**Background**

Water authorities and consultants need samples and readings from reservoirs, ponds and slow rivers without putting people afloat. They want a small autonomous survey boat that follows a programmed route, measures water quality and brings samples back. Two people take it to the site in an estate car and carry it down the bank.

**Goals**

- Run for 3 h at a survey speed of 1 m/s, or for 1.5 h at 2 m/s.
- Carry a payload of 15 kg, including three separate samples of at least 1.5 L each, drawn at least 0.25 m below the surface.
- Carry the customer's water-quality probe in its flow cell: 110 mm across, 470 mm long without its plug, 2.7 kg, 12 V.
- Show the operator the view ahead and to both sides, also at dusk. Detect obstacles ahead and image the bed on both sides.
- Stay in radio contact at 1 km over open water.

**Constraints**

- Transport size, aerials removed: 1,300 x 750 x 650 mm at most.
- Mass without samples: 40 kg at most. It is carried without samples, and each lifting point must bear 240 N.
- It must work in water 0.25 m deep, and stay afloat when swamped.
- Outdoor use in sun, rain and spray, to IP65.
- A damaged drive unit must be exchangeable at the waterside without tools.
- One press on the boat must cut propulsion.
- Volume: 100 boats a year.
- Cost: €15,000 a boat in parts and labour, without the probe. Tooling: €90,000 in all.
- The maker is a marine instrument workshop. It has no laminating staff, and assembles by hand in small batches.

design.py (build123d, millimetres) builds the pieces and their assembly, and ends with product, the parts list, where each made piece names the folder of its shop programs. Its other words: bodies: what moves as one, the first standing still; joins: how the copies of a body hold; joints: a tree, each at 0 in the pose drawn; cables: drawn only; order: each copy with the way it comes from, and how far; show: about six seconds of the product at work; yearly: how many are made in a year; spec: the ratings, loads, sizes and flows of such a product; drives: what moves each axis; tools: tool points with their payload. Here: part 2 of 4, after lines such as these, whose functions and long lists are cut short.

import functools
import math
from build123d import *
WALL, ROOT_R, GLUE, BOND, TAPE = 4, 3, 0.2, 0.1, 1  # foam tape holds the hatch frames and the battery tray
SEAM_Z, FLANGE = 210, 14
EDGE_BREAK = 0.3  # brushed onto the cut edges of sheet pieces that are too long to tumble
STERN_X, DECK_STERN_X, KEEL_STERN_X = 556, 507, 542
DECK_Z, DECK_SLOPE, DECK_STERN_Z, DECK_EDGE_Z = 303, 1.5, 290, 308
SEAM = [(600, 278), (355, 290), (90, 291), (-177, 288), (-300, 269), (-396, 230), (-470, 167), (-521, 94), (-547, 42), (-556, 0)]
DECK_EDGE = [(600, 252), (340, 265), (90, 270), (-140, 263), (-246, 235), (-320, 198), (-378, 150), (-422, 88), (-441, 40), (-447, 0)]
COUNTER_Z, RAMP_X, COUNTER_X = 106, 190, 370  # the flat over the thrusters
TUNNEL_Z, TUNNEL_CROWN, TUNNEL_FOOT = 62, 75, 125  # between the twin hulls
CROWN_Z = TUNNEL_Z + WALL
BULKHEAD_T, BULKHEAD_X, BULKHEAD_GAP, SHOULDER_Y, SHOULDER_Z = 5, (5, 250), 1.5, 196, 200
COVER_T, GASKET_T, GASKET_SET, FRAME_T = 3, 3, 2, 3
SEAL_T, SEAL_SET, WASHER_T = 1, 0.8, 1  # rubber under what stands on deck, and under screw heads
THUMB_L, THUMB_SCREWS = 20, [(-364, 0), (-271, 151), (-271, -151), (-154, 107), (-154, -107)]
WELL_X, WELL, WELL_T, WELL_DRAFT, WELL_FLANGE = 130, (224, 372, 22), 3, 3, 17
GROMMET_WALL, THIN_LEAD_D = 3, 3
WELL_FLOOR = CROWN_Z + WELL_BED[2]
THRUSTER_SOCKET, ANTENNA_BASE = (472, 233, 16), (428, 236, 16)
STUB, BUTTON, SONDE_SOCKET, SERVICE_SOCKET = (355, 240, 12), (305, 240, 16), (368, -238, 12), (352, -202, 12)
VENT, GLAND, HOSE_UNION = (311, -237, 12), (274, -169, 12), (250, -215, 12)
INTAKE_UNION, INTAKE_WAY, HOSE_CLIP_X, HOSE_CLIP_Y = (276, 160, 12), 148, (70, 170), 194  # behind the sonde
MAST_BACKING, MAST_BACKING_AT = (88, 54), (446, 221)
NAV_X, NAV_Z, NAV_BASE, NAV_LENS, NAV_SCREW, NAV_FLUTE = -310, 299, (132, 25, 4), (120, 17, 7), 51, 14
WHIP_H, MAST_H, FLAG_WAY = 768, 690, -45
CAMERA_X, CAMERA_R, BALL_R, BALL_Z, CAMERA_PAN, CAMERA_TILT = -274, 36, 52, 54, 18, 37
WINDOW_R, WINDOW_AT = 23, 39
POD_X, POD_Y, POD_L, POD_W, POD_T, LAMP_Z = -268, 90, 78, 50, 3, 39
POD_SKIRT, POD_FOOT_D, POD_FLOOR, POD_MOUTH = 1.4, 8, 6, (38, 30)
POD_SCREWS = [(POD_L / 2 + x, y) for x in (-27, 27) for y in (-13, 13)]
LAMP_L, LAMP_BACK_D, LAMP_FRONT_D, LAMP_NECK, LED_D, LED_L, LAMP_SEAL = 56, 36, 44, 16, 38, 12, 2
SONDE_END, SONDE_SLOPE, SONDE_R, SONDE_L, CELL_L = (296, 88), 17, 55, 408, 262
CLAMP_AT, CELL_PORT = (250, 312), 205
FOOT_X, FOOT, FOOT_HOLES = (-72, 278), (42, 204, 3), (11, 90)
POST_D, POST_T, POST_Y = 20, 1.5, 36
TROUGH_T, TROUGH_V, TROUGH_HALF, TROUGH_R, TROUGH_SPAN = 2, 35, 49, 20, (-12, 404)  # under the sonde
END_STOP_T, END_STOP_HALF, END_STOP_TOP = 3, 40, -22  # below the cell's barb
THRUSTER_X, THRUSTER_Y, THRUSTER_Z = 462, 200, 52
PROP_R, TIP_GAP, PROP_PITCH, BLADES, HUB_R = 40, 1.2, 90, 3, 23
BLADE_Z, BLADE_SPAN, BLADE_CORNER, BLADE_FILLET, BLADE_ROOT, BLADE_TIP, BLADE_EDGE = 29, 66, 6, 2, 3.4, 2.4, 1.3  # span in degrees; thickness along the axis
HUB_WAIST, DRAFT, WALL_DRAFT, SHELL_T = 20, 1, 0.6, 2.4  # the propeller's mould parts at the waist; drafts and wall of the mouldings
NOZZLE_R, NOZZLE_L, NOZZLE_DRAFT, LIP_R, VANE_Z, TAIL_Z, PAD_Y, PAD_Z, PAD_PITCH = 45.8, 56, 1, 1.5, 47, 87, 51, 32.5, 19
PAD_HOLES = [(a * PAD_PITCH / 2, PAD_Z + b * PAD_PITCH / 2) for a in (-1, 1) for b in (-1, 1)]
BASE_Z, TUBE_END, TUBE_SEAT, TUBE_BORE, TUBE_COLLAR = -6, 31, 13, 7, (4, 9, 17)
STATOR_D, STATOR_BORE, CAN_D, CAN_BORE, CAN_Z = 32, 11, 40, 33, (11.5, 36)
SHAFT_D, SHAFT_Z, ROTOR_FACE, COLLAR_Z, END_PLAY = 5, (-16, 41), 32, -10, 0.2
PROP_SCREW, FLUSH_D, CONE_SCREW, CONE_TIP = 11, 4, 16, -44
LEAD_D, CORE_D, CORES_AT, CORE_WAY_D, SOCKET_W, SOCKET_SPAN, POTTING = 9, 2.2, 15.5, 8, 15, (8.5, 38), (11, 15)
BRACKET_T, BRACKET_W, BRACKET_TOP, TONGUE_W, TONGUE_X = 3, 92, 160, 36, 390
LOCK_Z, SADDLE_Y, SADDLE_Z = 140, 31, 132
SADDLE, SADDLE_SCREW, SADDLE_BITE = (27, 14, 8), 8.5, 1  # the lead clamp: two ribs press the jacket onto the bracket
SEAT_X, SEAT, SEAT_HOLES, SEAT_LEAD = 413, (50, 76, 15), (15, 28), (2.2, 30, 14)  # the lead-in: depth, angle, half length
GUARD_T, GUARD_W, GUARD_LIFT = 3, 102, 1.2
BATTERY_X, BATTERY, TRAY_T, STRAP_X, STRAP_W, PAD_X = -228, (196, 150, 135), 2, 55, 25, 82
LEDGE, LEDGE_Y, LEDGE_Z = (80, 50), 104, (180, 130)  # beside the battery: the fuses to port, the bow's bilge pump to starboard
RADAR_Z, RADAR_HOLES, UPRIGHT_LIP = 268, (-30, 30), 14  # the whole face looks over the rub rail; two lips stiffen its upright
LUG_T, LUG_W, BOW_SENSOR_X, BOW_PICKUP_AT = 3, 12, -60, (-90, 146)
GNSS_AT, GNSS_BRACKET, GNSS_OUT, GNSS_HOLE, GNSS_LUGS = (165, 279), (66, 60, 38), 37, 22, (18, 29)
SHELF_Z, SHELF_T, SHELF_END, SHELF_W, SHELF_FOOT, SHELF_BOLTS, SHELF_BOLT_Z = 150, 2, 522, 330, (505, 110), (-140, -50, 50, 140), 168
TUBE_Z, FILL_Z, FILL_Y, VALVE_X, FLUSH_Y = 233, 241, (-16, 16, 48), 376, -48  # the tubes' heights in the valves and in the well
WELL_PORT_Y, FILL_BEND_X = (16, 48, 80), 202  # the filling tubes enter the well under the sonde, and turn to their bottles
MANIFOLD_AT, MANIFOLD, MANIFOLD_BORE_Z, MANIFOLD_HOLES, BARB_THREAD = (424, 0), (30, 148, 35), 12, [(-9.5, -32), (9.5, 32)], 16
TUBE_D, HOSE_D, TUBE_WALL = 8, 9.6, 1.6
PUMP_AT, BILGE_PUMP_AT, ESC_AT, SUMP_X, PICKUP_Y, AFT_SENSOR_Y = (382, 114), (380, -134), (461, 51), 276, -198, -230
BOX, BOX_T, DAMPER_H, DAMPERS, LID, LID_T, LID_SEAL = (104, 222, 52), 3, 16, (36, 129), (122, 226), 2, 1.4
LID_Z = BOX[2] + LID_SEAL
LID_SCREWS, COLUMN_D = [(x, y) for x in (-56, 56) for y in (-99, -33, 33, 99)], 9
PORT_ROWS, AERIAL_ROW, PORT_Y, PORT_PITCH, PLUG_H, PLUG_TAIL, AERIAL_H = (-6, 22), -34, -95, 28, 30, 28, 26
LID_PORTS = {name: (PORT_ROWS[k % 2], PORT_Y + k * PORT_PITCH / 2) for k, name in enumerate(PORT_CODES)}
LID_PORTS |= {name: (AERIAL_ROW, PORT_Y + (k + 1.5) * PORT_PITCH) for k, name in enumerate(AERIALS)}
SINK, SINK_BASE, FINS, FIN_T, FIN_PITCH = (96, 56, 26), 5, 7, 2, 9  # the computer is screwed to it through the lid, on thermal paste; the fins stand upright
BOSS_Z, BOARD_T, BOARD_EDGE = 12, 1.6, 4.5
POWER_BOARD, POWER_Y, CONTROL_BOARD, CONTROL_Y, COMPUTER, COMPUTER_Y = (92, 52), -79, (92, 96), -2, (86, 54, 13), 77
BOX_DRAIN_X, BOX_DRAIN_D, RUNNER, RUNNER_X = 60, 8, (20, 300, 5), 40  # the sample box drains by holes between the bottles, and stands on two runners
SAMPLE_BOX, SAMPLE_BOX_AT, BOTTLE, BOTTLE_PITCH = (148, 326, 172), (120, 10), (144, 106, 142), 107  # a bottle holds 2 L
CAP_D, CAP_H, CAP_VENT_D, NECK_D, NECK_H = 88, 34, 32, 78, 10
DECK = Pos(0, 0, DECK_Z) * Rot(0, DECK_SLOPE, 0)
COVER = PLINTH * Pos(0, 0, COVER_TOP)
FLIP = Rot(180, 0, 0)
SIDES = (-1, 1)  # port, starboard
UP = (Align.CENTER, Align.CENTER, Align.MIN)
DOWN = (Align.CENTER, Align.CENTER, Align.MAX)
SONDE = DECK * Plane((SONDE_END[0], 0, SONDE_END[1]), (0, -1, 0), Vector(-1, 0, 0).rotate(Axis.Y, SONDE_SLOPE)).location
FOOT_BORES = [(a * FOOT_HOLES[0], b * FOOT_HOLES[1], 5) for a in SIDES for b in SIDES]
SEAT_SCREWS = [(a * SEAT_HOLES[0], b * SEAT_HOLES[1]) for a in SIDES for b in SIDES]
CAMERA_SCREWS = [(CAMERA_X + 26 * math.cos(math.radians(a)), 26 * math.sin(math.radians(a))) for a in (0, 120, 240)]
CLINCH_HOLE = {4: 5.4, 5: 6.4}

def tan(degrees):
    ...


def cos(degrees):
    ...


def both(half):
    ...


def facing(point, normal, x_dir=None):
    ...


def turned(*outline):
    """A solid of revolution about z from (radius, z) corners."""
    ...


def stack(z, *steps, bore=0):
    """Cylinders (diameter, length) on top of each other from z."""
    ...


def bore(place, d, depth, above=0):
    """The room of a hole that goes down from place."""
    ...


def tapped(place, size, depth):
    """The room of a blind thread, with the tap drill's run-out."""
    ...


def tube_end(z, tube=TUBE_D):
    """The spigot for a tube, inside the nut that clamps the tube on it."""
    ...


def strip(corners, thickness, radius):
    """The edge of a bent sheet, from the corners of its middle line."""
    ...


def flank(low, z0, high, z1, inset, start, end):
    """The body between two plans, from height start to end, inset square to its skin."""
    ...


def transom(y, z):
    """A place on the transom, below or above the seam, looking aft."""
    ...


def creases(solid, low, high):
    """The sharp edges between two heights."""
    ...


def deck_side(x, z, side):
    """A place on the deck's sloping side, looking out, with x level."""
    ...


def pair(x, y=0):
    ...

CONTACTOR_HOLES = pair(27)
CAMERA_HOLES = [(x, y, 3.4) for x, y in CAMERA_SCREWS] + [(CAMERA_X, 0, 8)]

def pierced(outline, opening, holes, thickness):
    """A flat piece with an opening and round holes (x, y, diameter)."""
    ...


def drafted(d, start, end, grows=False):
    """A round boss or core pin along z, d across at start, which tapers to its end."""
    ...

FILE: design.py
def helicoid(half_span, section, root_r=0):
    """A solid of the propeller's pitch. section gives the corners (radius, height over the pitch surface) at a place from -1 to 1 along the span."""
    with BuildPart() as solid:
        for k in range(-4, 5):
            angle = half_span * k / 4
            with BuildSketch(Plane(Pos(0, 0, BLADE_Z - PROP_PITCH * angle / 360) * Rot(0, 0, angle) * Plane.XZ.location)) as outline:
                Polygon(*section(k / 4), align=None)
                if root_r:
                    fillet(outline.vertices().sort_by_distance((HUB_R, 0))[:2], root_r)
        loft()
    return solid.part


def blade_section(along):
    root, tip = ((BLADE_EDGE + (t - BLADE_EDGE) * (1 - along**2)) / 2 for t in (BLADE_ROOT, BLADE_TIP))
    inside, skin, foot = HUB_R - 1.2, HUB_R - 0.35, root + BLADE_FILLET + 0.2  # the foot lies in the hub's wall
    return both([(inside, foot), (skin, foot), (skin, root), (PROP_R + 1, tip)])


def blade_shadow():
    """The room between the hub's waist and a blade's pitch surface, which the mould's core fills. Its sides lean by 5 degrees."""
    edge, depth = -BLADE_SPAN / 2 - 1, 22
    with BuildPart() as room:
        add(helicoid(BLADE_SPAN / 2 + 6, lambda _: [(HUB_R - 1.5, -depth), (PROP_R + 4 + depth * tan(5), -depth), (PROP_R + 4, 0), (HUB_R - 1.5, 0)]))
        split(bisect_by=Plane.XY.offset(HUB_WAIST))
        split(bisect_by=Plane(Pos(0, 0, BLADE_Z - PROP_PITCH * edge / 360) * Rot(0, 0, edge) * Rot(85, 0, 0)), keep=Keep.BOTTOM)
    return room.part


def propeller_blade():
    """Wide at the tip, for work in a nozzle."""
    x, y = 2 * PROP_R, 2 * PROP_R * tan(BLADE_SPAN / 2)
    with BuildPart() as blade:
        with BuildSketch() as outline:
            Circle(PROP_R)
            Polygon((0, 0), (x, -y), (x, y), align=None, mode=Mode.INTERSECT)
            fillet([v for v in outline.vertices() if abs(v.Y) > HUB_R / 2], BLADE_CORNER)
        extrude(amount=SHAFT_Z[1])
        add(helicoid(BLADE_SPAN / 2 + 1, blade_section, BLADE_FILLET), mode=Mode.INTERSECT)
    return blade.part


@functools.cache
def make_port_propeller():
    """Three blades of constant pitch on a hub that fits over the magnet ring."""
    start, end, blade = TUBE_COLLAR[0] + 3.5, SHAFT_Z[1] + 3, propeller_blade()
    with BuildPart() as pad:  # under a blade the hub keeps the draft of its lower half
        add(drafted(2 * HUB_R, HUB_WAIST, end, grows=True))
        add(blade_shadow(), mode=Mode.INTERSECT)
    with BuildPart() as prop:
        add([drafted(2 * HUB_R, HUB_WAIST, z) for z in (start, end)])
        fillet(prop.edges().sort_by(Axis.Z)[-1], 1.5)
        with PolarLocations(0, BLADES):
            add([pad.part, blade])
        add(drafted(CAN_D + 0.5, SHAFT_Z[1], start, grows=True), mode=Mode.SUBTRACT)
        fillet(prop.edges().filter_by_position(Axis.Z, SHAFT_Z[1] - 0.01, SHAFT_Z[1] + 0.01), 0.8)
        add([bore(Pos(s * PROP_SCREW, 0, end), 3.4, 4) for s in SIDES], mode=Mode.SUBTRACT)
        add([bore(Pos(0, s * PROP_SCREW, end), FLUSH_D, 4) for s in SIDES], mode=Mode.SUBTRACT)
    return prop.part


def make_starboard_propeller():
    with BuildPart() as prop:
        add(make_port_propeller())
        mirror(about=Plane.XZ, mode=Mode.REPLACE)
    return prop.part


def tube_outline():
    seat, stator, collar, edge = TUBE_SEAT / 2 - 0.05, STATOR_BORE / 2 - 0.02, TUBE_COLLAR[2] / 2, 0.4
    return [(seat - edge, BASE_Z), (seat, BASE_Z + edge), (seat, TUBE_COLLAR[0]), (collar, TUBE_COLLAR[0]), (collar, TUBE_COLLAR[1]),
            (stator, TUBE_COLLAR[1]), (stator, TUBE_END - edge), (stator - edge, TUBE_END)]


def make_bearing_tube():
    with BuildPart() as tube:
        with BuildSketch(Plane.XZ):
            Polygon((TUBE_BORE / 2, BASE_Z), *tube_outline(), (TUBE_BORE / 2, TUBE_END), align=None)
        revolve(axis=Axis.Z)
    return tube.part


SHAFT_RUN, SHAFT_PRESS, SHAFT_GROOVE = SHAFT_D - 0.1, SHAFT_D + 0.02, (4.2, 3.2)  # 0.06 of play in the bushes as pressed in; the seat in the hub is knurled


def make_shaft():
    press = ROTOR_FACE + 1
    with BuildPart() as shaft:
        add(stack(SHAFT_Z[0], (SHAFT_RUN, press - SHAFT_Z[0]), (SHAFT_PRESS, SHAFT_Z[1] - press)))
        chamfer(shaft.edges().filter_by(GeomType.CIRCLE).group_by(Axis.Z)[0] + shaft.edges().filter_by(GeomType.CIRCLE).group_by(Axis.Z)[-1], 0.4)
        add(stack(COLLAR_Z - END_PLAY - SHAFT_GROOVE[1] / 2, (SHAFT_D + 1, SHAFT_GROOVE[1]), bore=SHAFT_GROOVE[0]), mode=Mode.SUBTRACT)
    return shaft.part


def make_rotor_hub():
    with BuildPart() as hub:
        add(stack(ROTOR_FACE, (CAN_BORE - 0.04, CAN_Z[1] - ROTOR_FACE), (CAN_D, SHAFT_Z[1] - CAN_Z[1])))
        chamfer(hub.edges().filter_by(GeomType.CIRCLE).group_by(Axis.Z)[0] + hub.edges().filter_by(GeomType.CIRCLE).group_by(Axis.Z)[-1], 0.4)
        Cylinder(SHAFT_D / 2, 2 * SHAFT_Z[1], mode=Mode.SUBTRACT)
        with Locations((PROP_SCREW, 0), (-PROP_SCREW, 0)):
            Cylinder(1.5, 2 * SHAFT_Z[1], mode=Mode.SUBTRACT)
        with Locations((0, PROP_SCREW), (0, -PROP_SCREW)):  # water flows past the stator and the thrust face, and out here
            Cylinder(FLUSH_D / 2, 2 * SHAFT_Z[1], mode=Mode.SUBTRACT)
    return hub.part


def make_stator():
    with BuildPart() as stator:
        add(stack(TUBE_COLLAR[1], (STATOR_D - 4, 2.5), (STATOR_D, 15), (STATOR_D - 4, 2.5), bore=STATOR_BORE))
        with PolarLocations(STATOR_D / 2, 12):
            Box(4, 1.6, 2 * TUBE_END, mode=Mode.SUBTRACT)
    return stator.part


def make_magnet_ring():
    with BuildPart() as ring:
        add(stack(CAN_Z[0], (CAN_D, CAN_Z[1] - CAN_Z[0]), bore=CAN_BORE))
        with Locations((0, 0, CAN_Z[0])), PolarLocations(CAN_BORE / 2, 14):
            Box(3.6, 1.4, 19, align=UP, mode=Mode.SUBTRACT)
    return ring.part


def make_bush():
    return stack(-5, (TUBE_BORE + 0.04, 5), (11, 1), bore=SHAFT_D)


COLLAR_SCREW = Pos(SHAFT_GROOVE[0] / 2 + 3, 0, 0) * Rot(0, 90, 0)


def make_collar():
    with BuildPart() as collar:
        add(stack(-3, (10, 6), bore=SHAFT_D))
        add(bore(COLLAR_SCREW, 3, 4, 1), mode=Mode.SUBTRACT)
    return collar.part


BRACKET_SCREWS = [(THRUSTER_X + z, x) for x, z in PAD_HOLES]
SADDLE_SINKS = [transom(s * SADDLE_Y + y, SADDLE_Z) * FLIP for s in SIDES for y, _ in pair(SADDLE_SCREW)]  # the clamp goes on the inboard pair


def make_thruster_bracket():
    heel, top = (transom(0, z) * Pos(0, 0, BRACKET_T / 2) for z in (COUNTER_Z, BRACKET_TOP))
    lean = (STERN_X - KEEL_STERN_X) / SEAM_Z
    corner = heel.position.X - lean * (heel.position.Z - COUNTER_Z + BRACKET_T / 2)
    edge = strip([(TONGUE_X, COUNTER_Z - BRACKET_T / 2), (corner, COUNTER_Z - BRACKET_T / 2), (top.position.X, top.position.Z)], BRACKET_T, 4)
    shoulder = SEAT_X + SEAT[0] / 2 + 1
    with BuildPart() as bracket:
        with BuildSketch(Plane.XZ):
            add(edge)
        extrude(amount=BRACKET_W / 2, both=True)
        with BuildSketch():
            Polygon(*both([(TONGUE_X, TONGUE_W / 2 - 4), (TONGUE_X + 8, TONGUE_W / 2), (shoulder, TONGUE_W / 2), (corner - 25, BRACKET_W / 2), (corner + 20, BRACKET_W / 2)])[::-1], align=None)
        extrude(amount=BRACKET_TOP + 5, mode=Mode.INTERSECT)
        fillet([e for e in bracket.edges() if e.center().Z > BRACKET_TOP - 2 and abs(e.length - BRACKET_T) < 0.1], 10)
        add(bore(transom(0, LOCK_Z), 8, 1, BRACKET_T + 1), mode=Mode.SUBTRACT)
        with Locations(*[Pos(x, y, COUNTER_Z) for x, y in BRACKET_SCREWS], *SADDLE_SINKS):
            CounterSinkHole(1.7, 3.4, BRACKET_T + 1, 90)
    return bracket.part


SEAT_SLOT = (TONGUE_W + 0.8, BRACKET_T + 0.4)


def make_thruster_seat():
    depth, angle, half = SEAT_SLOT[1] + SEAT_LEAD[0], *SEAT_LEAD[1:]
    with BuildPart() as seat:
        with BuildSketch():
            RectangleRounded(*SEAT[:2], 6)
        extrude(amount=-SEAT[2])
        Box(SEAT[0], *SEAT_SLOT, align=DOWN, mode=Mode.SUBTRACT)
        with BuildSketch(Plane.XZ.shift_origin((SEAT[0] / 2, 0, 0))):  # the lead-in lifts the tongue into the slot
            Polygon((0, 0), (-depth / tan(angle), 0), (0, -depth), align=None)
        extrude(amount=half, both=True, mode=Mode.SUBTRACT)
        add([Pos(SEAT[0] / 2, s * half) * turned((0, 0), (0, -depth), (depth / tan(angle), 0)) for s in SIDES], mode=Mode.SUBTRACT)
        add([tapped(Pos(x, y), 5, 10) for x, y in SEAT_SCREWS], mode=Mode.SUBTRACT)
        add([bore(Pos(0, s * SEAT_HOLES[1]), 4, SEAT[2]) for s in SIDES], mode=Mode.SUBTRACT)
    return seat.part


def make_seat_backing():
    with BuildPart() as plate:
        with BuildSketch():
            RectangleRounded(SEAT[0], SEAT[1] + 14, 6)
            with Locations(*SEAT_SCREWS):
                Circle(2.75, mode=Mode.SUBTRACT)
        extrude(amount=FRAME_T)
    return plate.part


GUARD_Z = COUNTER_Z - SEAT[2]
GUARD_LINE = [(SEAT_X + 14, GUARD_Z - GUARD_T / 2), (SEAT_X - 30, GUARD_Z - GUARD_T / 2), (SEAT_X - 15, GUARD_LIFT + GUARD_T / 2), (THRUSTER_X + NOZZLE_L, GUARD_LIFT + GUARD_T / 2)]


def make_weed_guard():
    edge = strip(GUARD_LINE, GUARD_T, GUARD_T + 1)
    (x0, z0), (x1, z1), (x2, _) = GUARD_LINE[1:]
    with BuildPart() as guard:
        with BuildSketch(Plane.XZ):
            add(edge)
        extrude(amount=GUARD_W / 2, both=True)
        with BuildSketch(Plane(((x0 + x1) / 2, 0, (z0 + z1) / 2), (0, 1, 0), (z0 - z1, 0, x1 - x0))):
            with GridLocations(SEAT_HOLES[1] / 2, 1, 7, 1):
                SlotOverall(56, 10, rotation=90)
        extrude(amount=GUARD_T, both=True, mode=Mode.SUBTRACT)
        with BuildSketch(Plane.XY.offset(GUARD_LIFT)):
            with Locations(((x1 + x2) / 2, 0)), GridLocations(1, SEAT_HOLES[1] / 2, 1, 7):
                SlotOverall(x2 - x1 - 18, 10)
        extrude(amount=GUARD_T, mode=Mode.SUBTRACT)
        add([bore(Pos(SEAT_X, s * SEAT_HOLES[1], GUARD_Z), 4.5, GUARD_T) for s in SIDES], mode=Mode.SUBTRACT)
    return guard.part


LOCK_BOSS = ((24, 14), (13.8, WALL), 12)  # body, neck through the transom, depth of the thread


def make_lock_boss():
    body, neck, depth = LOCK_BOSS
    with BuildPart() as boss:
        add(stack(-body[1] - neck[1], body, neck))
        chamfer(boss.edges().filter_by(GeomType.CIRCLE).group_by(Axis.Z)[-1], 0.4)
        add(tapped(Location(), 6, depth), mode=Mode.SUBTRACT)
    return boss.part


def make_wing_screw():
    with BuildPart() as screw:
        add(stack(-12, (6, 12), (13, 9)))
        with BuildSketch(Plane.XZ) as wings:
            Polygon((-6, 1), (6, 1), (19, 11), (15, 19), (3, 8), (-3, 8), (-15, 19), (-19, 11), align=None)
            fillet([v for v in wings.vertices() if v.Y > 10], 3)
        extrude(amount=1.3, both=True)
    return screw.part


def clip(d, mouth=0):
    """A ring on an adhesive foot; what it holds runs along y, clip_height(d) above the foot, and snaps in through the mouth."""
    with BuildPart() as ring:
        Box(d + 5.6, 14, 2, align=UP)
        with Locations((0, 0, clip_height(d))):
            Cylinder(d / 2 + 1.6, 10, rotation=(90, 0, 0))
            Cylinder(d / 2, 10, rotation=(90, 0, 0), mode=Mode.SUBTRACT)
            if mouth:
                Box(mouth, 10, d, align=UP, mode=Mode.SUBTRACT)
    return ring.part


def clip_height(d):
    return d / 2 + 2.3


def make_lead_clamp():
    width, length, height = SADDLE
    with BuildPart() as clamp:
        with BuildSketch():
            RectangleRounded(width, length, 4)
        extrude(amount=height)
        with Locations((0, 0, LEAD_D / 2 + 0.5)):
            Cylinder(LEAD_D / 2 + 3, length, rotation=(90, 0, 0))
        split(bisect_by=Plane.XY)
        with BuildSketch(Plane.XZ):
            SlotOverall(2 * (LEAD_D - SADDLE_BITE), LEAD_D, rotation=90)
        extrude(amount=length / 2, both=True, mode=Mode.SUBTRACT)
        with BuildSketch(*(Plane.XZ.offset(y) for y in (-6, 0, 6))):  # the jacket swells into the rooms beside the ribs
            SlotOverall(2 * LEAD_D + 0.8, LEAD_D + 0.4, rotation=90)
        extrude(amount=2, both=True, mode=Mode.SUBTRACT)
        with Locations(*pair(SADDLE_SCREW)):
            Cylinder(2, 6.5, align=UP, mode=Mode.SUBTRACT)
    return clamp.part


# ================= Camera and lamps =================
CAMERA = COVER * Pos(CAMERA_X, 0, SEAL_SET)
BALL = CAMERA * Pos(0, 0, BALL_Z) * Rot(0, 0, CAMERA_PAN)
LOOK = Rot(0, CAMERA_TILT - 90, 0) * Pos(0, 0, WINDOW_AT)  # the tilt axis is its y, the line of sight its z
WINDOW_RIM = (BALL_R**2 - WINDOW_R**2 - WINDOW_AT**2) / (2 * WINDOW_AT)


def make_camera_base():
    with BuildPart() as base:
        add(turned((4, 0), (CAMERA_R, 0), (CAMERA_R, 5), (31, 9), (10, 9), (10, 20), (8, 20), (8, 30), (4, 30)))
        add([bore(Pos(x - CAMERA_X, y) * FLIP, 3, 7.5) for x, y in CAMERA_SCREWS], mode=Mode.SUBTRACT)
    return base.part


def make_camera_seal():
    with BuildSketch() as outline:
        with Locations((CAMERA_X, 0)):
            Circle(CAMERA_R)
    return pierced(outline.sketch, None, CAMERA_HOLES, SEAL_T)


# The pan and tilt motors and the lens block lie in the ball
def make_pan_stator():
    return stack(20, (28, 8), bore=16)


def make_pan_rotor():
    return stack(19, (35, 10), bore=29)


def make_camera_ball():
    floor = 9.1 - BALL_Z
    with BuildPart() as ball:
        Sphere(BALL_R - 2.5)
        split(bisect_by=Plane.XY.offset(floor + 3))
        room = ball.part
    with BuildPart() as ball:
        Sphere(BALL_R)
        split(bisect_by=Plane.XY.offset(floor))
        add(room, mode=Mode.SUBTRACT)
        add(stack(floor + 1, (38, 8.9)))
        add(bore(Pos(0, 0, floor), 20.1, 1, 12), mode=Mode.SUBTRACT)
        for s in SIDES:  # yoke for the lens block
            add(LOOK * Pos(-5, s * 9.1 - 1, -16) * Solid.make_box(10, 2, 20))
        add(LOOK * Pos(-5, -45, -19) * Solid.make_box(10, 90, 3))
        add(bore(LOOK * Rot(90, 0, 0), 4.1, 11, 11), mode=Mode.SUBTRACT)
        add(LOOK * Solid.make_sphere(WINDOW_R, angle1=10), mode=Mode.SUBTRACT)
        for turn, rise, d in ((72, 22, 9), (95, 48, 3), (8, -2, 3), (-52, 30, 3)):  # light sensor and screws
            add(bore(Rot(0, 0, turn) * Rot(0, rise - 90, 0) * Pos(0, 0, BALL_R), d, 1.5), mode=Mode.SUBTRACT)
    return ball.part


def make_camera_window():
    with BuildPart() as window:
        Sphere(WINDOW_R)
        Sphere(WINDOW_R - 1.5, mode=Mode.SUBTRACT)
        split(bisect_by=Plane.XY.offset(WINDOW_RIM - 4))
    return window.part


def make_lens_block():
    with BuildPart() as lens:
        Box(14, 16, 12)
        Cylinder(6, 16, align=UP)
        Cylinder(2, 28, rotation=(90, 0, 0))
    return lens.part


def make_tilt_motor():
    return turned((2.05, 0), (6, 0), (6, 6), (0, 6), (0, 4), (2.05, 4))


PODS = [COVER * Pos(POD_X, s * POD_Y) for s in SIDES]
LAMP = Pos(0, 0, LAMP_Z) * Rot(0, -90, 0)


def pod_plan(inset):
    with BuildSketch() as outline:
        with Locations((POD_L / 2, 0)):
            RectangleRounded(POD_L - 2 * inset, POD_W - 2 * inset, 2)
            RectangleRounded(*POD_MOUTH, 4, mode=Mode.SUBTRACT)
    return outline.sketch


def make_lamp_pod():
    floor = pod_plan(POD_SKIRT)
    with BuildPart() as pod:
        for inset, mode in ((0, Mode.ADD), (POD_T, Mode.SUBTRACT)):
            with BuildSketch(Plane.YZ.offset(inset)):
                Rectangle(POD_W - 2 * inset, LAMP_Z, align=(Align.CENTER, Align.MIN))
                with Locations((0, LAMP_Z)):
                    Circle(POD_W / 2 - inset)
            extrude(amount=POD_L - 2 * inset, mode=mode)
            if not inset:
                fillet([e for e in pod.edges() if e.center().Z > 1 and abs(abs(e.center().X - POD_L / 2) - POD_L / 2) < 0.1], 2.5)
        with BuildSketch():
            with Locations((POD_L / 2, 0)):
                RectangleRounded(POD_L - 2 * POD_SKIRT, POD_W - 2 * POD_SKIRT, 2)
        extrude(amount=GASKET_SET, mode=Mode.SUBTRACT)
        with BuildSketch(Plane.XY.offset(GASKET_SET)):
            add(floor)
        extrude(amount=POD_FLOOR)
        with Locations(*POD_SCREWS):
            Cylinder(POD_FOOT_D / 2, GASKET_SET, align=UP)
            Cylinder(2, 6.5, align=UP, mode=Mode.SUBTRACT)
        with Locations(*[(POD_T + 3, s * (0.75 * LAMP_NECK + 2.4), LAMP_Z) for s in SIDES]):  # two ribs keep the lamp's nut from turning
            Box(6, 4, 16)
        add(bore(LAMP, LAMP_NECK + 0.4, POD_T + 1), mode=Mode.SUBTRACT)
    return pod.part


def make_pod_seal():
    return pierced(pod_plan(POD_SKIRT + 0.3), None, [(x, y, POD_FOOT_D) for x, y in POD_SCREWS], GASKET_T)


LAMP_NECK_L, LAMP_RELIEF, LAMP_BORE = 15, (13.6, 3), 7


def lamp_outline():
    neck, relief = LAMP_NECK / 2, LAMP_RELIEF[0] / 2
    return [(neck - 1, -LAMP_NECK_L), (neck, 1 - LAMP_NECK_L), (neck, -LAMP_RELIEF[1]), (relief, -LAMP_RELIEF[1]), (relief, 0),
            (LAMP_BACK_D / 2, 0), (LAMP_FRONT_D / 2, LAMP_L - 14), (LAMP_FRONT_D / 2, LAMP_L - 0.5), (LAMP_FRONT_D / 2 - 0.5, LAMP_L)]


def make_lamp_housing():
    with BuildPart() as housing:
        with BuildSketch(Plane.XZ):
            Polygon((LAMP_BORE / 2, -LAMP_NECK_L), *lamp_outline(), (LAMP_BORE / 2, LAMP_L), align=None)
        revolve(axis=Axis.Z)
        add(bore(Pos(0, 0, LAMP_L), LED_D, LED_L), mode=Mode.SUBTRACT)
    return housing.part


def make_lamp_seal():
    with BuildPart() as seal:
        with BuildSketch():
            Circle(LAMP_BACK_D / 2 + 3)
            Circle(LAMP_NECK / 2 + 0.2, mode=Mode.SUBTRACT)
        extrude(amount=LAMP_SEAL)
    return seal.part


def make_led_module():
    return stack(0, (LED_D - 0.2, LED_L - 2))


def nav_base(side):
    def skin(grow):
        return deck_side(NAV_X, NAV_Z, side).inverse() * flank(SEAM, SEAM_Z, DECK_EDGE, DECK_EDGE_Z, -grow, SEAM_Z, DECK_EDGE_Z + 30)

    length, width, height = NAV_BASE
    with BuildPart() as base:
        with BuildSketch(Plane.XY.offset(-8)):
            SlotOverall(length, width)
        extrude(amount=8 + height, taper=4)
        fillet(base.faces().sort_by(Axis.Z)[-1].edges(), 2)
        add(skin(0.8), mode=Mode.SUBTRACT)
        with BuildSketch(Plane.XY.offset(2)):  # its foot, bedded in sealant
            with Locations((0, -1.5)):
                SlotOverall(length - width, 14)
        extrude(amount=-10)
        add(skin(0), mode=Mode.SUBTRACT)
        Hole(THIN_LEAD_D)
    return base.part


@functools.cache
def nav_light():
    """A fluted lens, with a sunk screw head at each end."""
    length, width, height = NAV_LENS
    with BuildPart() as light:
        with BuildSketch():
            SlotOverall(length, width)
        extrude(amount=height, taper=8)
        fillet(light.faces().sort_by(Axis.Z)[-1].edges(), 5)
        with Locations((0, 0, height + 0.3)), GridLocations(NAV_FLUTE, 0, 7, 1):
            Cylinder(1, width, rotation=(90, 0, 0), mode=Mode.SUBTRACT)
        with Locations(*[(x, y, 2) for x, y in pair(NAV_SCREW)]):
            Cylinder(3.6, height, align=UP, mode=Mode.SUBTRACT)
            Cone(2.8, 1.8, 2, align=UP)
    return light.part


NAV_PLACES = [deck_side(NAV_X, NAV_Z, s) * Pos(0, 0, BOND) for s in SIDES]


# ================= Sonde and cradle =================
def vee(grow):
    """The corners of the trough's section, grow outside the sonde."""
    bottom = -(SONDE_R + grow) / cos(TROUGH_V)
    reach = TROUGH_HALF + grow * cos(90 - TROUGH_V)
    return [(-reach, bottom + reach * tan(TROUGH_V)), (0, bottom), (reach, bottom + reach * tan(TROUGH_V))]


def make_trough(deburred=True):
    edge = strip(vee(TROUGH_T / 2), TROUGH_T, TROUGH_R)
    with BuildPart() as trough:
        with BuildSketch(Plane.XY.offset(TROUGH_SPAN[0])):
            add(edge)
        extrude(amount=TROUGH_SPAN[1] - TROUGH_SPAN[0])
        if deburred:
            chamfer([e for face in trough.faces().sort_by(SortBy.AREA)[:4] for e in face.edges() if e.length > TROUGH_T + 0.1], EDGE_BREAK)
    return trough.part


def make_end_stop():
    """It stands in the trough, and the flow cell rests against it."""
    bottom = vee(0)[1][1]
    shoulder = bottom + END_STOP_HALF * tan(TROUGH_V)
    with BuildPart() as stop:
        with BuildSketch() as outline:
            Polygon((0, bottom), (END_STOP_HALF, shoulder), (END_STOP_HALF, END_STOP_TOP), (-END_STOP_HALF, END_STOP_TOP), (-END_STOP_HALF, shoulder), align=None)
            fillet(outline.vertices().sort_by(Axis.Y)[0], TROUGH_R)
            fillet(outline.vertices().group_by(Axis.Y)[-1], 10)
        extrude(amount=END_STOP_T)
    return stop.part


def post_sizes(k, side):
    """Place, length on the axis and mitre of a post that runs from its foot up to the trough's flank."""
    flank_plane = Plane(DECK.inverse() * SONDE * facing((0, vee(TROUGH_T)[1][1], 0), (side * cos(90 - TROUGH_V), cos(TROUGH_V), 0)))
    foot, up = Vector(FOOT_X[k], side * POST_Y, SEAL_SET + FOOT[2]), flank_plane.z_dir
    return DECK * Pos(foot) * Rot(0, 0, math.degrees(math.atan2(-up.Y, -up.X))), (flank_plane.origin - foot).dot(up) / up.Z, math.degrees(math.acos(up.Z))


def post(k):
    _, length, mitre = post_sizes(k, 1)
    with BuildPart() as tube:
        add(stack(0, (POST_D, length + POST_D), bore=POST_D - 2 * POST_T))
        split(bisect_by=Plane((0, 0, length), z_dir=(-tan(mitre), 0, 1)), keep=Keep.BOTTOM)
    return tube.part


def make_fore_post():
    return post(0)


def make_aft_post():
    return post(1)


def foot_plan():
    with BuildSketch() as outline:
        RectangleRounded(*FOOT[:2], 4)
    return outline.sketch


def make_cradle_foot(drilled=True):
    vents = [(0, s * POST_Y, 4) for s in SIDES]  # under the posts, for welding
    return pierced(foot_plan(), None, vents + FOOT_BORES * drilled, FOOT[2])


def make_foot_seal():
    return pierced(foot_plan(), None, FOOT_BORES, SEAL_T)


def make_foot_backing(thickness=FRAME_T):
    """Under the deck, with the nuts of the fore foot."""
    return pierced(foot_plan(), None, [(x, y, CLINCH_HOLE[4]) for x, y, _ in FOOT_BORES], thickness)


def make_foot_backing_tape():
    return make_foot_backing(TAPE)


def make_hose_clamp():
    left, bottom, right = vee(TROUGH_T)
    reach, angle = math.hypot(*right), math.atan2(right[1], right[0])
    touch = angle + math.acos(SONDE_R / reach)
    x, y = SONDE_R * math.cos(touch), SONDE_R * math.sin(touch)
    with BuildSketch() as girth:
        with BuildLine():
            Line((-x, y), left)
            FilletPolyline(left, bottom, right, radius=TROUGH_R + TROUGH_T)
            Line(right, (x, y))
            ThreePointArc((x, y), (0, SONDE_R), (-x, y))
        make_face()
    with BuildPart() as clamp:
        with BuildSketch():
            offset(girth.sketch, 0.8)
            add(girth.sketch, mode=Mode.SUBTRACT)
        extrude(amount=5.5, both=True)
        add(Pos(SONDE_R + 5.8, -14, 0) * Rot(-90, 0, 0) * stack(0, (11, 20), (8, 8)))
    return clamp.part


def make_flow_cell():
    with BuildPart() as cell:
        add(turned((0, 0), (SONDE_R - 3, 0), (SONDE_R, 3), (SONDE_R, 24), (SONDE_R - 1.5, 24), (SONDE_R - 1.5, 27), (SONDE_R, 27), (SONDE_R, CELL_L), (SONDE_R - 5, CELL_L), (SONDE_R - 5, 8), (0, 8)))
        add(stack(-20, (6.8, 14), (16, 6)))
        add(Pos(0, SONDE_R - 2, CELL_PORT) * Rot(-90, 0, 0) * stack(0, (18, 9), (11, 7), (6.8, 10)))
        add([bore(Pos(0, 0, 9), 4.5, 30), bore(Pos(0, SONDE_R + 25, CELL_PORT) * Rot(-90, 0, 0), 4.5, 32)], mode=Mode.SUBTRACT)
    return cell.part


def make_sonde():
    with BuildPart() as sonde:
        add(stack(CELL_L - 20, (2 * SONDE_R - 10.2, 20), (2 * SONDE_R, 12), (2 * SONDE_R - 6, 5), (2 * SONDE_R, 12), (2 * SONDE_R - 6, 5), (2 * SONDE_R, 44),
                  (2 * SONDE_R - 4, 4), (2 * SONDE_R, 42), (2 * SONDE_R - 8, 14), (2 * SONDE_R - 18, 8), (44, 24), (34, 36)))
        with Locations((0, 0, CELL_L - 20)), PolarLocations(30, 6):  # the probes
            Cylinder(8, 150, align=DOWN)
        add(Pos(0, 0, SONDE_L + 19) * Rot(0, 90, 0) * Solid.make_torus(37, 3.5))
    return sonde.part

def make_sonde_plug():
    return stack(0, (24, 20), (18, 16), (10, 10))


# ================= Deck fittings =================
def fitting(neck, *steps, below=14):
    """A panel fitting: its threaded neck goes down from z = 0, its body (diameter, length) goes up."""
    return stack(-below, (neck, below), *steps)


def make_mast_backing():
    with BuildSketch() as outline:
        RectangleRounded(*MAST_BACKING, 10)
    return pierced(outline.sketch, None, [(x - MAST_BACKING_AT[0], y - MAST_BACKING_AT[1], d + 0.6) for x, y, d in (ANTENNA_BASE, THRUSTER_SOCKET)], FRAME_T)


def make_hose_union():
    with BuildPart() as union:
        add(fitting(HOSE_UNION[2], (18, 5), (6.8, 16)))
        add([FLIP * s for s in tube_end(14)])
        Cylinder(1.8, 60, mode=Mode.SUBTRACT)
    return union.part


INTAKE_ELBOW = Pos(0, 0, clip_height(HOSE_D) + 3) * Rot(0, 90, 0)


def make_intake_union():
    with BuildPart() as union:
        add(fitting(INTAKE_UNION[2], (18, 4), (14, 14)))
        add([FLIP * s for s in tube_end(14)] + [INTAKE_ELBOW * s for s in (stack(0, (12, 10)), *tube_end(10, HOSE_D))])
        add([stack(-26, (3.6, 39)), INTAKE_ELBOW * stack(0, (3.6, 22))], mode=Mode.SUBTRACT)
    return union.part


def make_bilge_outlet():
    with BuildPart() as outlet:
        add(fitting(12, (18, 3)))
        add([FLIP * s for s in tube_end(14)])
        Cylinder(1.8, 60, mode=Mode.SUBTRACT)
    return outlet.part


def make_whip():
    return stack(0, (6, 12), (4, 51), (12, 38), (4, 242), (12, 49), (4, WHIP_H - 528))


def make_button():
    with BuildPart() as button:
        add(fitting(BUTTON[2], (27, 5), (23, 13), below=24))
        fillet(button.faces().sort_by(Axis.Z)[-1].edges(), 6)
    return button.part


def make_thumb_screw():
    with BuildPart() as screw:
        add(turned((0, -THUMB_L), (2.5, -THUMB_L), (2.5, 0), (17, 0), (17, 2), (12, 5), (0, 6)))
        with BuildSketch(Plane.XZ):
            with Locations((0, 3)):
                Ellipse(16, 12)
            split(bisect_by=Plane.XZ.offset(-2), keep=Keep.BOTTOM)
        extrude(amount=2.5, both=True)
    return screw.part


def flag(rod, outline, wave):
    """Cloth that ripples away from a sleeve round the rod. outline: (fly, height) corners, the hoist's ends first and last."""
    fly, low, high = max(x for x, _ in outline), outline[0][1], outline[-1][1]
    ripple = [(fly * k / 8 + k / 8, wave * k / 8 * math.sin(k * 1.4)) for k in range(9)]
    with BuildPart() as cloth:
        with BuildSketch():
            with BuildLine():
                Spline(*[(x, y - 0.3) for x, y in ripple])
                Spline(*[(x, y + 0.3) for x, y in ripple])
                for x, y in (ripple[0], ripple[-1]):
                    Line((x, y - 0.3), (x, y + 0.3))
            make_face()
        extrude(amount=high + 40)
        with BuildSketch(Plane.XZ):
            Polygon(*outline, align=None)
        extrude(amount=2 * wave, both=True, mode=Mode.INTERSECT)
        add(stack(low, (rod + 2, high - low + 1)))
        add(stack(0, (rod, high)), mode=Mode.SUBTRACT)
    return cloth.part


def make_red_flag():
    return flag(4, [(0, 622), (160, 628), (190, 644), (174, 756), (136, 786), (70, 780), (0, WHIP_H)], 14)


def make_white_flag():
    return flag(22, [(0, 468), (94, 408), (151, 403), (193, 381), (213, 443), (176, 477), (88, 535), (20, 652), (0, MAST_H)], 16)


# ================= Inside =================
TRAY = Pos(BATTERY_X, 0, CROWN_Z + TAPE)
CELLS = TRAY * Pos(0, 0, TRAY_T + GASKET_SET)
BATTERY_PLUG = Pos(BATTERY[0] / 2 - 15, -45, BATTERY[2])
TRAY_X, TRAY_Y = BATTERY[0] / 2 + 4, BATTERY[1] / 2 + 3  # to the middle of the flanges
RADAR = facing((BATTERY_X - TRAY_X - TRAY_T / 2, 0, RADAR_Z), (-1, 0, 0), (0, 1, 0))
FUSE, BOW_PUMP = (Pos(BATTERY_X, s * LEDGE_Y, z) * Rot(0, 0, turn) for s, z, turn in zip(SIDES, LEDGE_Z, (0, 180)))
FUSE_HOLES, BILGE_PUMP_HOLES = pair(31), pair(27)
FUSE_SCREWS, BOW_PUMP_SCREWS = ([p * Pos(x, y) for x, y in holes] for p, holes in ((FUSE, FUSE_HOLES), (BOW_PUMP, BILGE_PUMP_HOLES)))


def make_battery_tray():
    mid, flat, height, top = TRAY_T / 2, TRAY_T * 1.5, 30, RADAR_Z - CROWN_Z + 10
    ledges = [strip([(s * TRAY_Y, height), (s * TRAY_Y, z), (s * (TRAY_Y + LEDGE[1]), z)], TRAY_T, TRAY_T) for s, z in zip(SIDES, (z - TRAY.position.Z - mid for z in LEDGE_Z))]
    lips = strip(both([(-TRAY_X - UPRIGHT_LIP, TRAY_Y + flat), (-TRAY_X, TRAY_Y + flat)]), TRAY_T, TRAY_T)
    across = strip([(-TRAY_Y, height), (-TRAY_Y, mid), (TRAY_Y, mid), (TRAY_Y, height)], TRAY_T, TRAY_T)
    along = strip([(-TRAY_X, top), (-TRAY_X, mid), (TRAY_X, mid), (TRAY_X, height)], TRAY_T, TRAY_T)
    with BuildPart() as tray:
        with BuildSketch(Plane.YZ):
            add(across)
        extrude(amount=TRAY_X - flat - 5, both=True)
        with BuildSketch(Plane.YZ):
            add(ledges)
        extrude(amount=LEDGE[0] / 2, both=True)
        add([bore(TRAY.inverse() * p, CLINCH_HOLE[4], TRAY_T) for p in FUSE_SCREWS + BOW_PUMP_SCREWS], mode=Mode.SUBTRACT)
        with BuildSketch(Plane.XZ):
            add(along)
        extrude(amount=TRAY_Y - flat, both=True)
        with BuildSketch(Plane.XY.offset(height)):
            add(lips)
        extrude(amount=top - height)
        with Locations(*[(a * STRAP_X, b * TRAY_Y) for a in SIDES for b in SIDES]):  # strap slots through the bends
            Box(STRAP_W + 2, 14, 9, align=UP, mode=Mode.SUBTRACT)
        add([bore(TRAY.inverse() * RADAR * Pos(y, 0), 3.4, 3) for y in RADAR_HOLES], mode=Mode.SUBTRACT)
    return tray.part


def make_battery():
    with BuildPart() as battery:
        Box(*BATTERY, align=UP)
        fillet(battery.edges(), 5)
        add(BATTERY_PLUG * stack(0, (20, 8), (14, 10)))
    return battery.part


def make_tray_tape():
    with BuildPart() as tape:
        with BuildSketch():
            RectangleRounded(BATTERY[0] - 6, 2 * TUNNEL_CROWN - 24, 3)
        extrude(amount=TAPE)
    return tape.part


def make_battery_pad():
    with BuildPart() as pad:
        with BuildSketch():
            RectangleRounded(22, BATTERY[1] - 10, 3)
        extrude(amount=GASKET_T)
    return pad.part


def make_strap():
    top = BATTERY[2] + GASKET_SET
    with BuildPart() as strap:
        for grow, mode in ((1.2, Mode.ADD), (0, Mode.SUBTRACT)):
            with BuildSketch(Plane.YZ):
                with Locations((0, top / 2 + 0.75)):
                    RectangleRounded(2 * TRAY_Y + TRAY_T + 2 * grow, top - 1.5 + 2 * grow, 4 + grow)
            extrude(amount=STRAP_W / 2, both=True, mode=mode)
        with Locations((0, 20, top + 1)):
            Box(STRAP_W + 6, 36, 8, align=UP)
    return strap.part


def lugs(holes):
    """The flange of a unit that stands on z = 0, with a hole for an M4 screw at each end."""
    with BuildSketch() as outline:
        SlotCenterPoint((0, 0), holes[1], LUG_W)
    return pierced(outline.sketch, None, [(x, y, 4.5) for x, y in holes], LUG_T)


def unit(size, holes=(), fins=0):
    """A cased unit that stands on z = 0, with lugs for the holes."""
    with BuildPart() as case:
        Box(*size, align=UP)
        fillet(case.edges().filter_by(Axis.Z), 4)
        if fins:
            with Locations((0, 0, size[2])), GridLocations(1, size[1] / (fins + 2), 1, fins):
                Box(size[0], 2.5, 5, align=DOWN, mode=Mode.SUBTRACT)
        if holes:
            add(lugs(holes))
    return case.part


def make_radar():
    with BuildPart() as radar:
        add(unit((96, 56, 22)))
        add([bore(Pos(x, 0) * FLIP, 3, 8) for x in RADAR_HOLES], mode=Mode.SUBTRACT)
    return radar.part


def make_receiver_bracket():
    reach, width, drop = GNSS_BRACKET
    edge = strip([(-LUG_T / 2, -drop), (-LUG_T / 2, -LUG_T / 2), (-reach, -LUG_T / 2)], LUG_T, LUG_T + 1)
    with BuildPart() as bracket:
        with BuildSketch(Plane.XZ):
            add(edge)
        extrude(amount=width / 2, both=True)
        fillet(bracket.edges().filter_by(Axis.Z).group_by(Axis.X)[0], 10)
        add([bore(Pos(-GNSS_OUT, s * GNSS_HOLE), 3.4, LUG_T) for s in SIDES], mode=Mode.SUBTRACT)
        add([bore(Pos(0, s * GNSS_LUGS[0], -GNSS_LUGS[1]) * Rot(0, 90, 0), 4.5, LUG_T) for s in SIDES], mode=Mode.SUBTRACT)
    return bracket.part


def make_receiver():
    """The patch antenna lies under the cap, and looks along z."""
    with BuildPart() as receiver:
        add(stack(0, (54, 12), (44, 4)))
        add([bore(Pos(x, y) * FLIP, 3, 8) for x, y in pair(0, GNSS_HOLE)], mode=Mode.SUBTRACT)
    return receiver.part


PUMP_HOLES, VALVE_HOLES, ESC_HOLES = pair(0, 40), pair(20), pair(44)
PUMP_AXIS = Pos(0, 0, 74)  # the head is on top, so that its tube is changed from the hatch
PUMP_PORTS = [PUMP_AXIS * Pos(s * 15, 27, 15) * Rot(-90, 0, 0) for s in SIDES]  # inlet and outlet
BILGE_PORTS = [Pos(x, y, 68) for x, y in ((-10, 10), (-10, -10), (10, -10))]  # an inlet for each head, and the outlet


def make_pump():
    with BuildPart() as pump:
        add(stack(0, (44, 10), (34, 36), (37, 28), (64, 28)))
        add(lugs(PUMP_HOLES))
        add([bore(PUMP_AXIS * Pos(0, 0, 28), 52, 22), bore(PUMP_AXIS * Pos(0, 0, 6), 6.05, 14)], mode=Mode.SUBTRACT)
        add([port * s for port in PUMP_PORTS for s in (stack(0, (11.5, 5)), *tube_end(5))])
    return pump.part


def make_bilge_pump():
    with BuildPart() as pump:
        add([stack(0, (32, 48)), Pos(0, 0, 48) * unit((40, 40, 20)), lugs(BILGE_PUMP_HOLES)])
        add([port * s for port in BILGE_PORTS for s in tube_end(0)])
    return pump.part


def make_bilge_pickup():
    with BuildPart() as foot:
        add([stack(0, (22, 8)), *tube_end(8)])
        with Locations((0, 0, 2)), PolarLocations(0, 4, angular_range=180):
            Box(24, 1.5, 2, mode=Mode.SUBTRACT)
        add(stack(1, (3.6, 20)), mode=Mode.SUBTRACT)
    return foot.part


def make_pump_rotor():
    with BuildPart() as rotor:
        add(stack(-8, (6, 14.1), (42, 3), (10, 14), (42, 3)))
        with Locations((0, 0, 9)), PolarLocations(16, 3):
            Cylinder(6.5, 14.2, align=UP)
    return rotor.part


def make_pinch_valve():
    slot = TUBE_Z - SHELF_Z
    with BuildPart() as valve:
        add(stack(0, (30, slot - 14), (20, 24)))
        with Locations((0, 0, slot)):
            Cylinder(4.2, 30, rotation=(0, 90, 0), mode=Mode.SUBTRACT)
            Box(30, 10, 5, align=(Align.CENTER, Align.MIN, Align.CENTER), mode=Mode.SUBTRACT)
        add(lugs(VALVE_HOLES))
    return valve.part


def make_contactor():
    with BuildPart() as contactor:
        add(stack(0, (42, 46)))
        with Locations((0, 11, 46), (0, -11, 46)):
            Cylinder(4, 9, align=UP)
        add(lugs(CONTACTOR_HOLES))
    return contactor.part


MANIFOLD_PORTS = [Pos(0, y - MANIFOLD_AT[1], MANIFOLD[2]) for y in (*FILL_Y, FLUSH_Y)]
MANIFOLD_ENDS = [Pos(0, s * MANIFOLD[1] / 2, MANIFOLD_BORE_Z) * Rot(-90 * s, 0, 0) for s in SIDES]


def make_manifold():
    with BuildPart() as block:
        Box(*MANIFOLD, align=UP)
        add(bore(MANIFOLD_ENDS[1], 6.75, MANIFOLD[1]), mode=Mode.SUBTRACT)
        add([bore(place, 6.75, MANIFOLD[2] - MANIFOLD_BORE_Z) for place in MANIFOLD_PORTS], mode=Mode.SUBTRACT)
        add([bore(place, 8, BARB_THREAD + 2) for place in MANIFOLD_PORTS + MANIFOLD_ENDS], mode=Mode.SUBTRACT)
        add([bore(Pos(x, y) * FLIP, 4.5, MANIFOLD[2]) for x, y in MANIFOLD_HOLES], mode=Mode.SUBTRACT)
    return block.part


def make_barb():
    with BuildPart() as barb:
        add([stack(-BARB_THREAD, (8, BARB_THREAD + 4)), *tube_end(4)])
        with BuildSketch():
            RegularPolygon(6, 6, major_radius=False)
        extrude(amount=4)
        Cylinder(1.8, 40, mode=Mode.SUBTRACT)
    return barb.part


SENSOR_D, SENSOR_L = 22, 34
SENSOR_INLET = Pos(0, 2 - SENSOR_D / 2, SENSOR_L - 8) * Rot(90, 0, 0)


def make_pressure_switch():
    with BuildPart() as switch:
        add(stack(-BARB_THREAD, (8, BARB_THREAD), (SENSOR_D, SENSOR_L)))
        add(stack(-BARB_THREAD, (3.6, BARB_THREAD + 6)), mode=Mode.SUBTRACT)
    return switch.part


def make_flow_sensor():
    with BuildPart() as sensor:
        add(stack(-BARB_THREAD, (8, BARB_THREAD), (SENSOR_D, SENSOR_L)))
        add([SENSOR_INLET * s for s in (stack(0, (11.5, 6)), *tube_end(6))])
        add([stack(-BARB_THREAD, (3.6, BARB_THREAD + SENSOR_L - 5)), SENSOR_INLET * stack(-10, (3.6, 28))], mode=Mode.SUBTRACT)
    return sensor.part


SHELF_X = BULKHEAD_X[1] + BULKHEAD_T
VALVES = [Pos(VALVE_X, y, SHELF_Z) for y in (*FILL_Y, FLUSH_Y)]
ESCS = [Pos(ESC_AT[0], s * ESC_AT[1], SHELF_Z) * Rot(0, 0, 90) for s in SIDES]
PUMP, BILGE_PUMP, MANIFOLD_PLACE = (Pos(*at, SHELF_Z) for at in (PUMP_AT, BILGE_PUMP_AT, MANIFOLD_AT))
PRESSURE_SWITCH, FLOW_SENSOR = (MANIFOLD_PLACE * end for end in MANIFOLD_ENDS)
SHELF_UNITS = [(p, VALVE_HOLES) for p in VALVES] + [(p, ESC_HOLES) for p in ESCS] + [(PUMP, PUMP_HOLES), (BILGE_PUMP, BILGE_PUMP_HOLES)]
UNIT_SCREWS = [tuple((p * Pos(x, y)).position)[:2] for p, holes in SHELF_UNITS for x, y in holes]
MANIFOLD_SCREWS = [(MANIFOLD_AT[0] + x, MANIFOLD_AT[1] + y) for x, y in MANIFOLD_HOLES]
SHELF_NUTS = UNIT_SCREWS + MANIFOLD_SCREWS  # the shelf stays in; everything on it comes off from above, through the hatch
SHELF_FEET = [(SHELF_FOOT[0], s * SHELF_FOOT[1]) for s in SIDES]
SHELF_BOLT_PLACES = [Pos(SHELF_X + SHELF_T, y, SHELF_BOLT_Z) * Rot(0, 90, 0) for y in SHELF_BOLTS]


def make_shelf():
    mid = SHELF_T / 2
    edge = strip([(SHELF_X + mid, SHELF_BOLT_Z + 10), (SHELF_X + mid, SHELF_Z - mid), (SHELF_END, SHELF_Z - mid)], SHELF_T, SHELF_T)
    with BuildPart() as shelf:
        with BuildSketch(Plane.XZ):
            add(edge)
        extrude(amount=SHELF_W / 2, both=True)
        fillet(shelf.edges().filter_by(Axis.Z).group_by(Axis.X)[-1], 12)
        with BuildSketch(Plane.XY.offset(SHELF_Z)):
            with Locations(*SHELF_NUTS):
                Circle(CLINCH_HOLE[4] / 2)
            with Locations(*SHELF_FEET):
                Circle(2.4)
        extrude(amount=-SHELF_T, mode=Mode.SUBTRACT)
        add([bore(place, CLINCH_HOLE[4], SHELF_T) for place in SHELF_BOLT_PLACES], mode=Mode.SUBTRACT)
    return shelf.part


SHELF_FOOT_SIZE = (25, SHELF_Z - SHELF_T - COUNTER_Z - WALL)


def make_shelf_foot():
    with BuildPart() as foot:
        Cylinder(SHELF_FOOT_SIZE[0] / 2, SHELF_FOOT_SIZE[1], align=DOWN)
        chamfer(foot.edges().sort_by(Axis.Z)[-1], 0.5)
        add(tapped(Location(), 4, 8), mode=Mode.SUBTRACT)
    return foot.part


def make_damper():
    with BuildPart() as damper:
        add(stack(-6, (4, 6), (16, 2), (14, DAMPER_H - 4), (16, 2)))
        add(bore(Pos(0, 0, DAMPER_H), 4, 7), mode=Mode.SUBTRACT)
    return damper.part


def corners(size):
    return [(a * (size[0] / 2 - BOARD_EDGE), b * (size[1] / 2 - BOARD_EDGE)) for a in SIDES for b in SIDES]


BOARD_SCREWS = [(x, y + at) for size, at in ((POWER_BOARD, POWER_Y), (CONTROL_BOARD, CONTROL_Y)) for x, y in corners(size)]
EAR_T, BOX_R, BOX_RIM = 4, 6, 2.4


def box_plan(inset=0):
    """At the rim."""
    with BuildSketch() as outline:
        RectangleRounded(BOX[0] - 2 * inset, BOX[1] - 2 * inset, BOX_R - inset)
    return outline.sketch


def lid_plan():
    with BuildSketch() as outline:
        RectangleRounded(*LID, BOX_R)
    return outline.sketch


def column_cores():
    """The screw columns are hollow from below."""
    with BuildPart() as cores:
        with BuildSketch():
            with Locations(*[(x - math.copysign(0.6, x), y) for x, y in LID_SCREWS]):
                SlotOverall(COLUMN_D - 2.6, COLUMN_D - 3.8)
        extrude(amount=LID_Z - 8.5, taper=WALL_DRAFT)
    return cores.part


def make_control_box():
    with BuildPart() as box:
        with BuildSketch():
            with GridLocations(2 * DAMPERS[0], 1, 2, 1):
                SlotCenterToCenter(2 * DAMPERS[1], 18, rotation=90)
        extrude(amount=EAR_T, taper=DRAFT)
        with BuildSketch(Plane.XY.offset(BOX[2])):
            add(box_plan())
        extrude(amount=-BOX[2], taper=-WALL_DRAFT)
        with BuildSketch():
            with Locations(*[(0, y) for x, y in LID_SCREWS if x > 0]):
                SlotCenterToCenter(2 * LID_SCREWS[-1][0], COLUMN_D)
        extrude(amount=BOX[2], taper=WALL_DRAFT)
        fillet(creases(box.part, EAR_T + 1, BOX[2] - 1), BOX_RIM / 2)
        with Locations(*[(x, y, BOX[2]) for x, y in LID_SCREWS]):  # the lid seats on the columns' heads
            Cylinder(COLUMN_D / 2 - 0.7, LID_SEAL, align=UP)
        with BuildSketch(Plane.XY.offset(BOX[2])):
            add(box_plan(BOX_RIM))
        extrude(amount=BOX_T - BOX[2], taper=WALL_DRAFT, mode=Mode.SUBTRACT)
        add([Pos(x, y) * drafted(6.4, BOX_T, BOSS_Z) for x, y in BOARD_SCREWS])
        fillet(box.edges().filter_by_position(Axis.Z, BOX_T - 0.01, BOX_T + 0.01), BOX_T / 2)
        add([Pos(x, y) * drafted(2.4, BOSS_Z, BOX_T) for x, y in BOARD_SCREWS], mode=Mode.SUBTRACT)
        add([column_cores(), *(bore(Pos(x, y, LID_Z), 4, 6.5) for x, y in LID_SCREWS)], mode=Mode.SUBTRACT)
        with GridLocations(2 * DAMPERS[0], 2 * DAMPERS[1], 2, 2):
            Cylinder(2.3, EAR_T, align=UP, mode=Mode.SUBTRACT)
    return box.part


def make_box_gasket():
    return pierced(box_plan(), box_plan(BOX_RIM + 1), [], 2)


def make_box_lid():
    screws = LID_SCREWS + [(x, COMPUTER_Y + y) for x, y in corners(COMPUTER)]
    return pierced(lid_plan(), None, [(x, y, 3.4) for x, y in screws] + [(x, y, 12.2) for x, y in LID_PORTS.values()], LID_T)


def board(size, thickness=BOARD_T):
    with BuildSketch() as outline:
        RectangleRounded(*size[:2], 3)
    return pierced(outline.sketch, None, [(x, y, 3.2) for x, y in corners(size)], thickness)


def make_power_board():
    return board(POWER_BOARD)


def make_control_board():
    return board(CONTROL_BOARD)


def make_computer():
    """It gives off its heat through its flat base."""
    with BuildPart() as computer:
        add(board(COMPUTER, LUG_T))
        add(unit((COMPUTER[0] - 18, COMPUTER[1], COMPUTER[2])))
    return computer.part


def sink_section():
    outline = [(-SINK[1] / 2, 0), (SINK[1] / 2, 0)]
    for k in range(FINS):
        y = SINK[1] / 2 - k * FIN_PITCH
        outline += [(y, SINK[2]), (y - FIN_T, SINK[2]), (y - FIN_T, SINK_BASE), (y - FIN_PITCH, SINK_BASE)]
    return outline[:-2]


def make_heat_sink():
    with BuildPart() as sink:
        with BuildSketch(Plane.YZ):
            Polygon(*sink_section(), align=None)
        extrude(amount=SINK[0] / 2, both=True)
        with Locations(*corners(COMPUTER)):
            Cylinder(1.5, SINK_BASE, align=UP, mode=Mode.SUBTRACT)
    return sink.part


@functools.cache
def make_box_connector():
    """The socket, with the angled plug's coupling nut, head and boot; the coding lies inside."""
    with BuildPart() as connector:
        add(fitting(12, (18, 3), (12, 3), (15, 12), (14, PLUG_H - 12), below=9))
        add(Pos(0, 0, PLUG_H) * Rot(0, 90, 0) * stack(0, (11, PLUG_TAIL - 10), (8, 10)))
    return connector.part


SAMPLES = Pos(*SAMPLE_BOX_AT, WELL_FLOOR + WELL_T + RUNNER[2])
BOX_WALL, BOX_DRAFT = 1.5, 1
BOTTLE_Y = (-BOTTLE_PITCH, 0, BOTTLE_PITCH)  # the outer two lift past the sonde, the middle one slides after them
BOTTLES = [SAMPLES * Pos(0, y, BOX_WALL) for y in BOTTLE_Y]
RUNNERS = [SAMPLES * Pos(s * RUNNER_X, 0) for s in SIDES]  # water runs under the box to the lance
RUNNER_HOLES = pair(0, BOTTLE_PITCH / 2)  # the screw heads lie between the bottles' rounded edges
SAMPLE_BOX_SCREWS = [p * Pos(x, y) for p in RUNNERS for x, y in RUNNER_HOLES]
CAP = Pos(0, 0, BOTTLE[2])
CAPS = [p * CAP * Rot(0, 0, math.degrees(math.atan2(y - p.position.Y, FILL_BEND_X - p.position.X))) for p, y in zip(BOTTLES, WELL_PORT_Y)]
CAP_PORT = Pos(CAP_D / 2, 0, FILL_Z - CAPS[0].position.Z) * Rot(0, 90, 0)


def make_runner():
    with BuildSketch() as outline:
        SlotOverall(RUNNER[1], RUNNER[0], rotation=90)
    return pierced(outline.sketch, None, [(x, y, 5) for x, y in RUNNER_HOLES], RUNNER[2])


def sample_box_form(inset):
    with BuildPart() as form:
        with BuildSketch(Plane.XY.offset(inset)):
            RectangleRounded(SAMPLE_BOX[0] - 2 * inset, SAMPLE_BOX[1] - 2 * inset, 16 - inset)
        extrude(amount=SAMPLE_BOX[2], taper=-BOX_DRAFT)
        fillet(form.faces().sort_by(Axis.Z)[0].edges(), 9 - inset)
    return form.part


def make_sample_box():
    with BuildPart() as box:
        add(sample_box_form(0))
        add(sample_box_form(BOX_WALL), mode=Mode.SUBTRACT)
        with BuildSketch(Plane.YZ):  # for the filling tubes
            with Locations((WELL_PORT_Y[1] - SAMPLE_BOX_AT[1] - 4, FILL_Z - SAMPLES.position.Z)):
                SlotOverall(104, 14)
        extrude(amount=SAMPLE_BOX[0], mode=Mode.SUBTRACT)
        add([bore(Pos(s * BOX_DRAIN_X, y), BOX_DRAIN_D, 0, BOX_WALL) for s in SIDES for _, y in RUNNER_HOLES], mode=Mode.SUBTRACT)
        add([bore(SAMPLES.inverse() * p, 4.5, 0, BOX_WALL) for p in SAMPLE_BOX_SCREWS], mode=Mode.SUBTRACT)
    return box.part


def make_sample_lid():
    grow = SAMPLE_BOX[2] * tan(BOX_DRAFT)
    with BuildPart() as lid:
        for out, top, mode in ((grow + 1.7, BOX_WALL, Mode.ADD), (grow + 0.2, 0, Mode.SUBTRACT)):
            with BuildSketch(Plane.XY.offset(-5)):
                RectangleRounded(SAMPLE_BOX[0] + 2 * out, SAMPLE_BOX[1] + 2 * out, 16 + out)
            extrude(amount=5 + top, mode=mode)
        with Locations(*[(0, y) for y in BOTTLE_Y]):
            Cylinder(CAP_D / 2 + 1, BOX_WALL, align=UP, mode=Mode.SUBTRACT)
    return lid.part


def make_bottle():
    with BuildPart() as bottle:
        Box(*BOTTLE, align=UP)
        fillet(bottle.edges(), 14)
        with Locations((0, 0, 1)):
            room = Box(*(v - 2 for v in BOTTLE), align=UP, mode=Mode.PRIVATE)
        add(room.fillet(13, room.edges()), mode=Mode.SUBTRACT)
        add(CAP * stack(-0.5, (NECK_D, NECK_H + 0.5)))
        add(bore(CAP, NECK_D - 3, 2, NECK_H), mode=Mode.SUBTRACT)
    return bottle.part
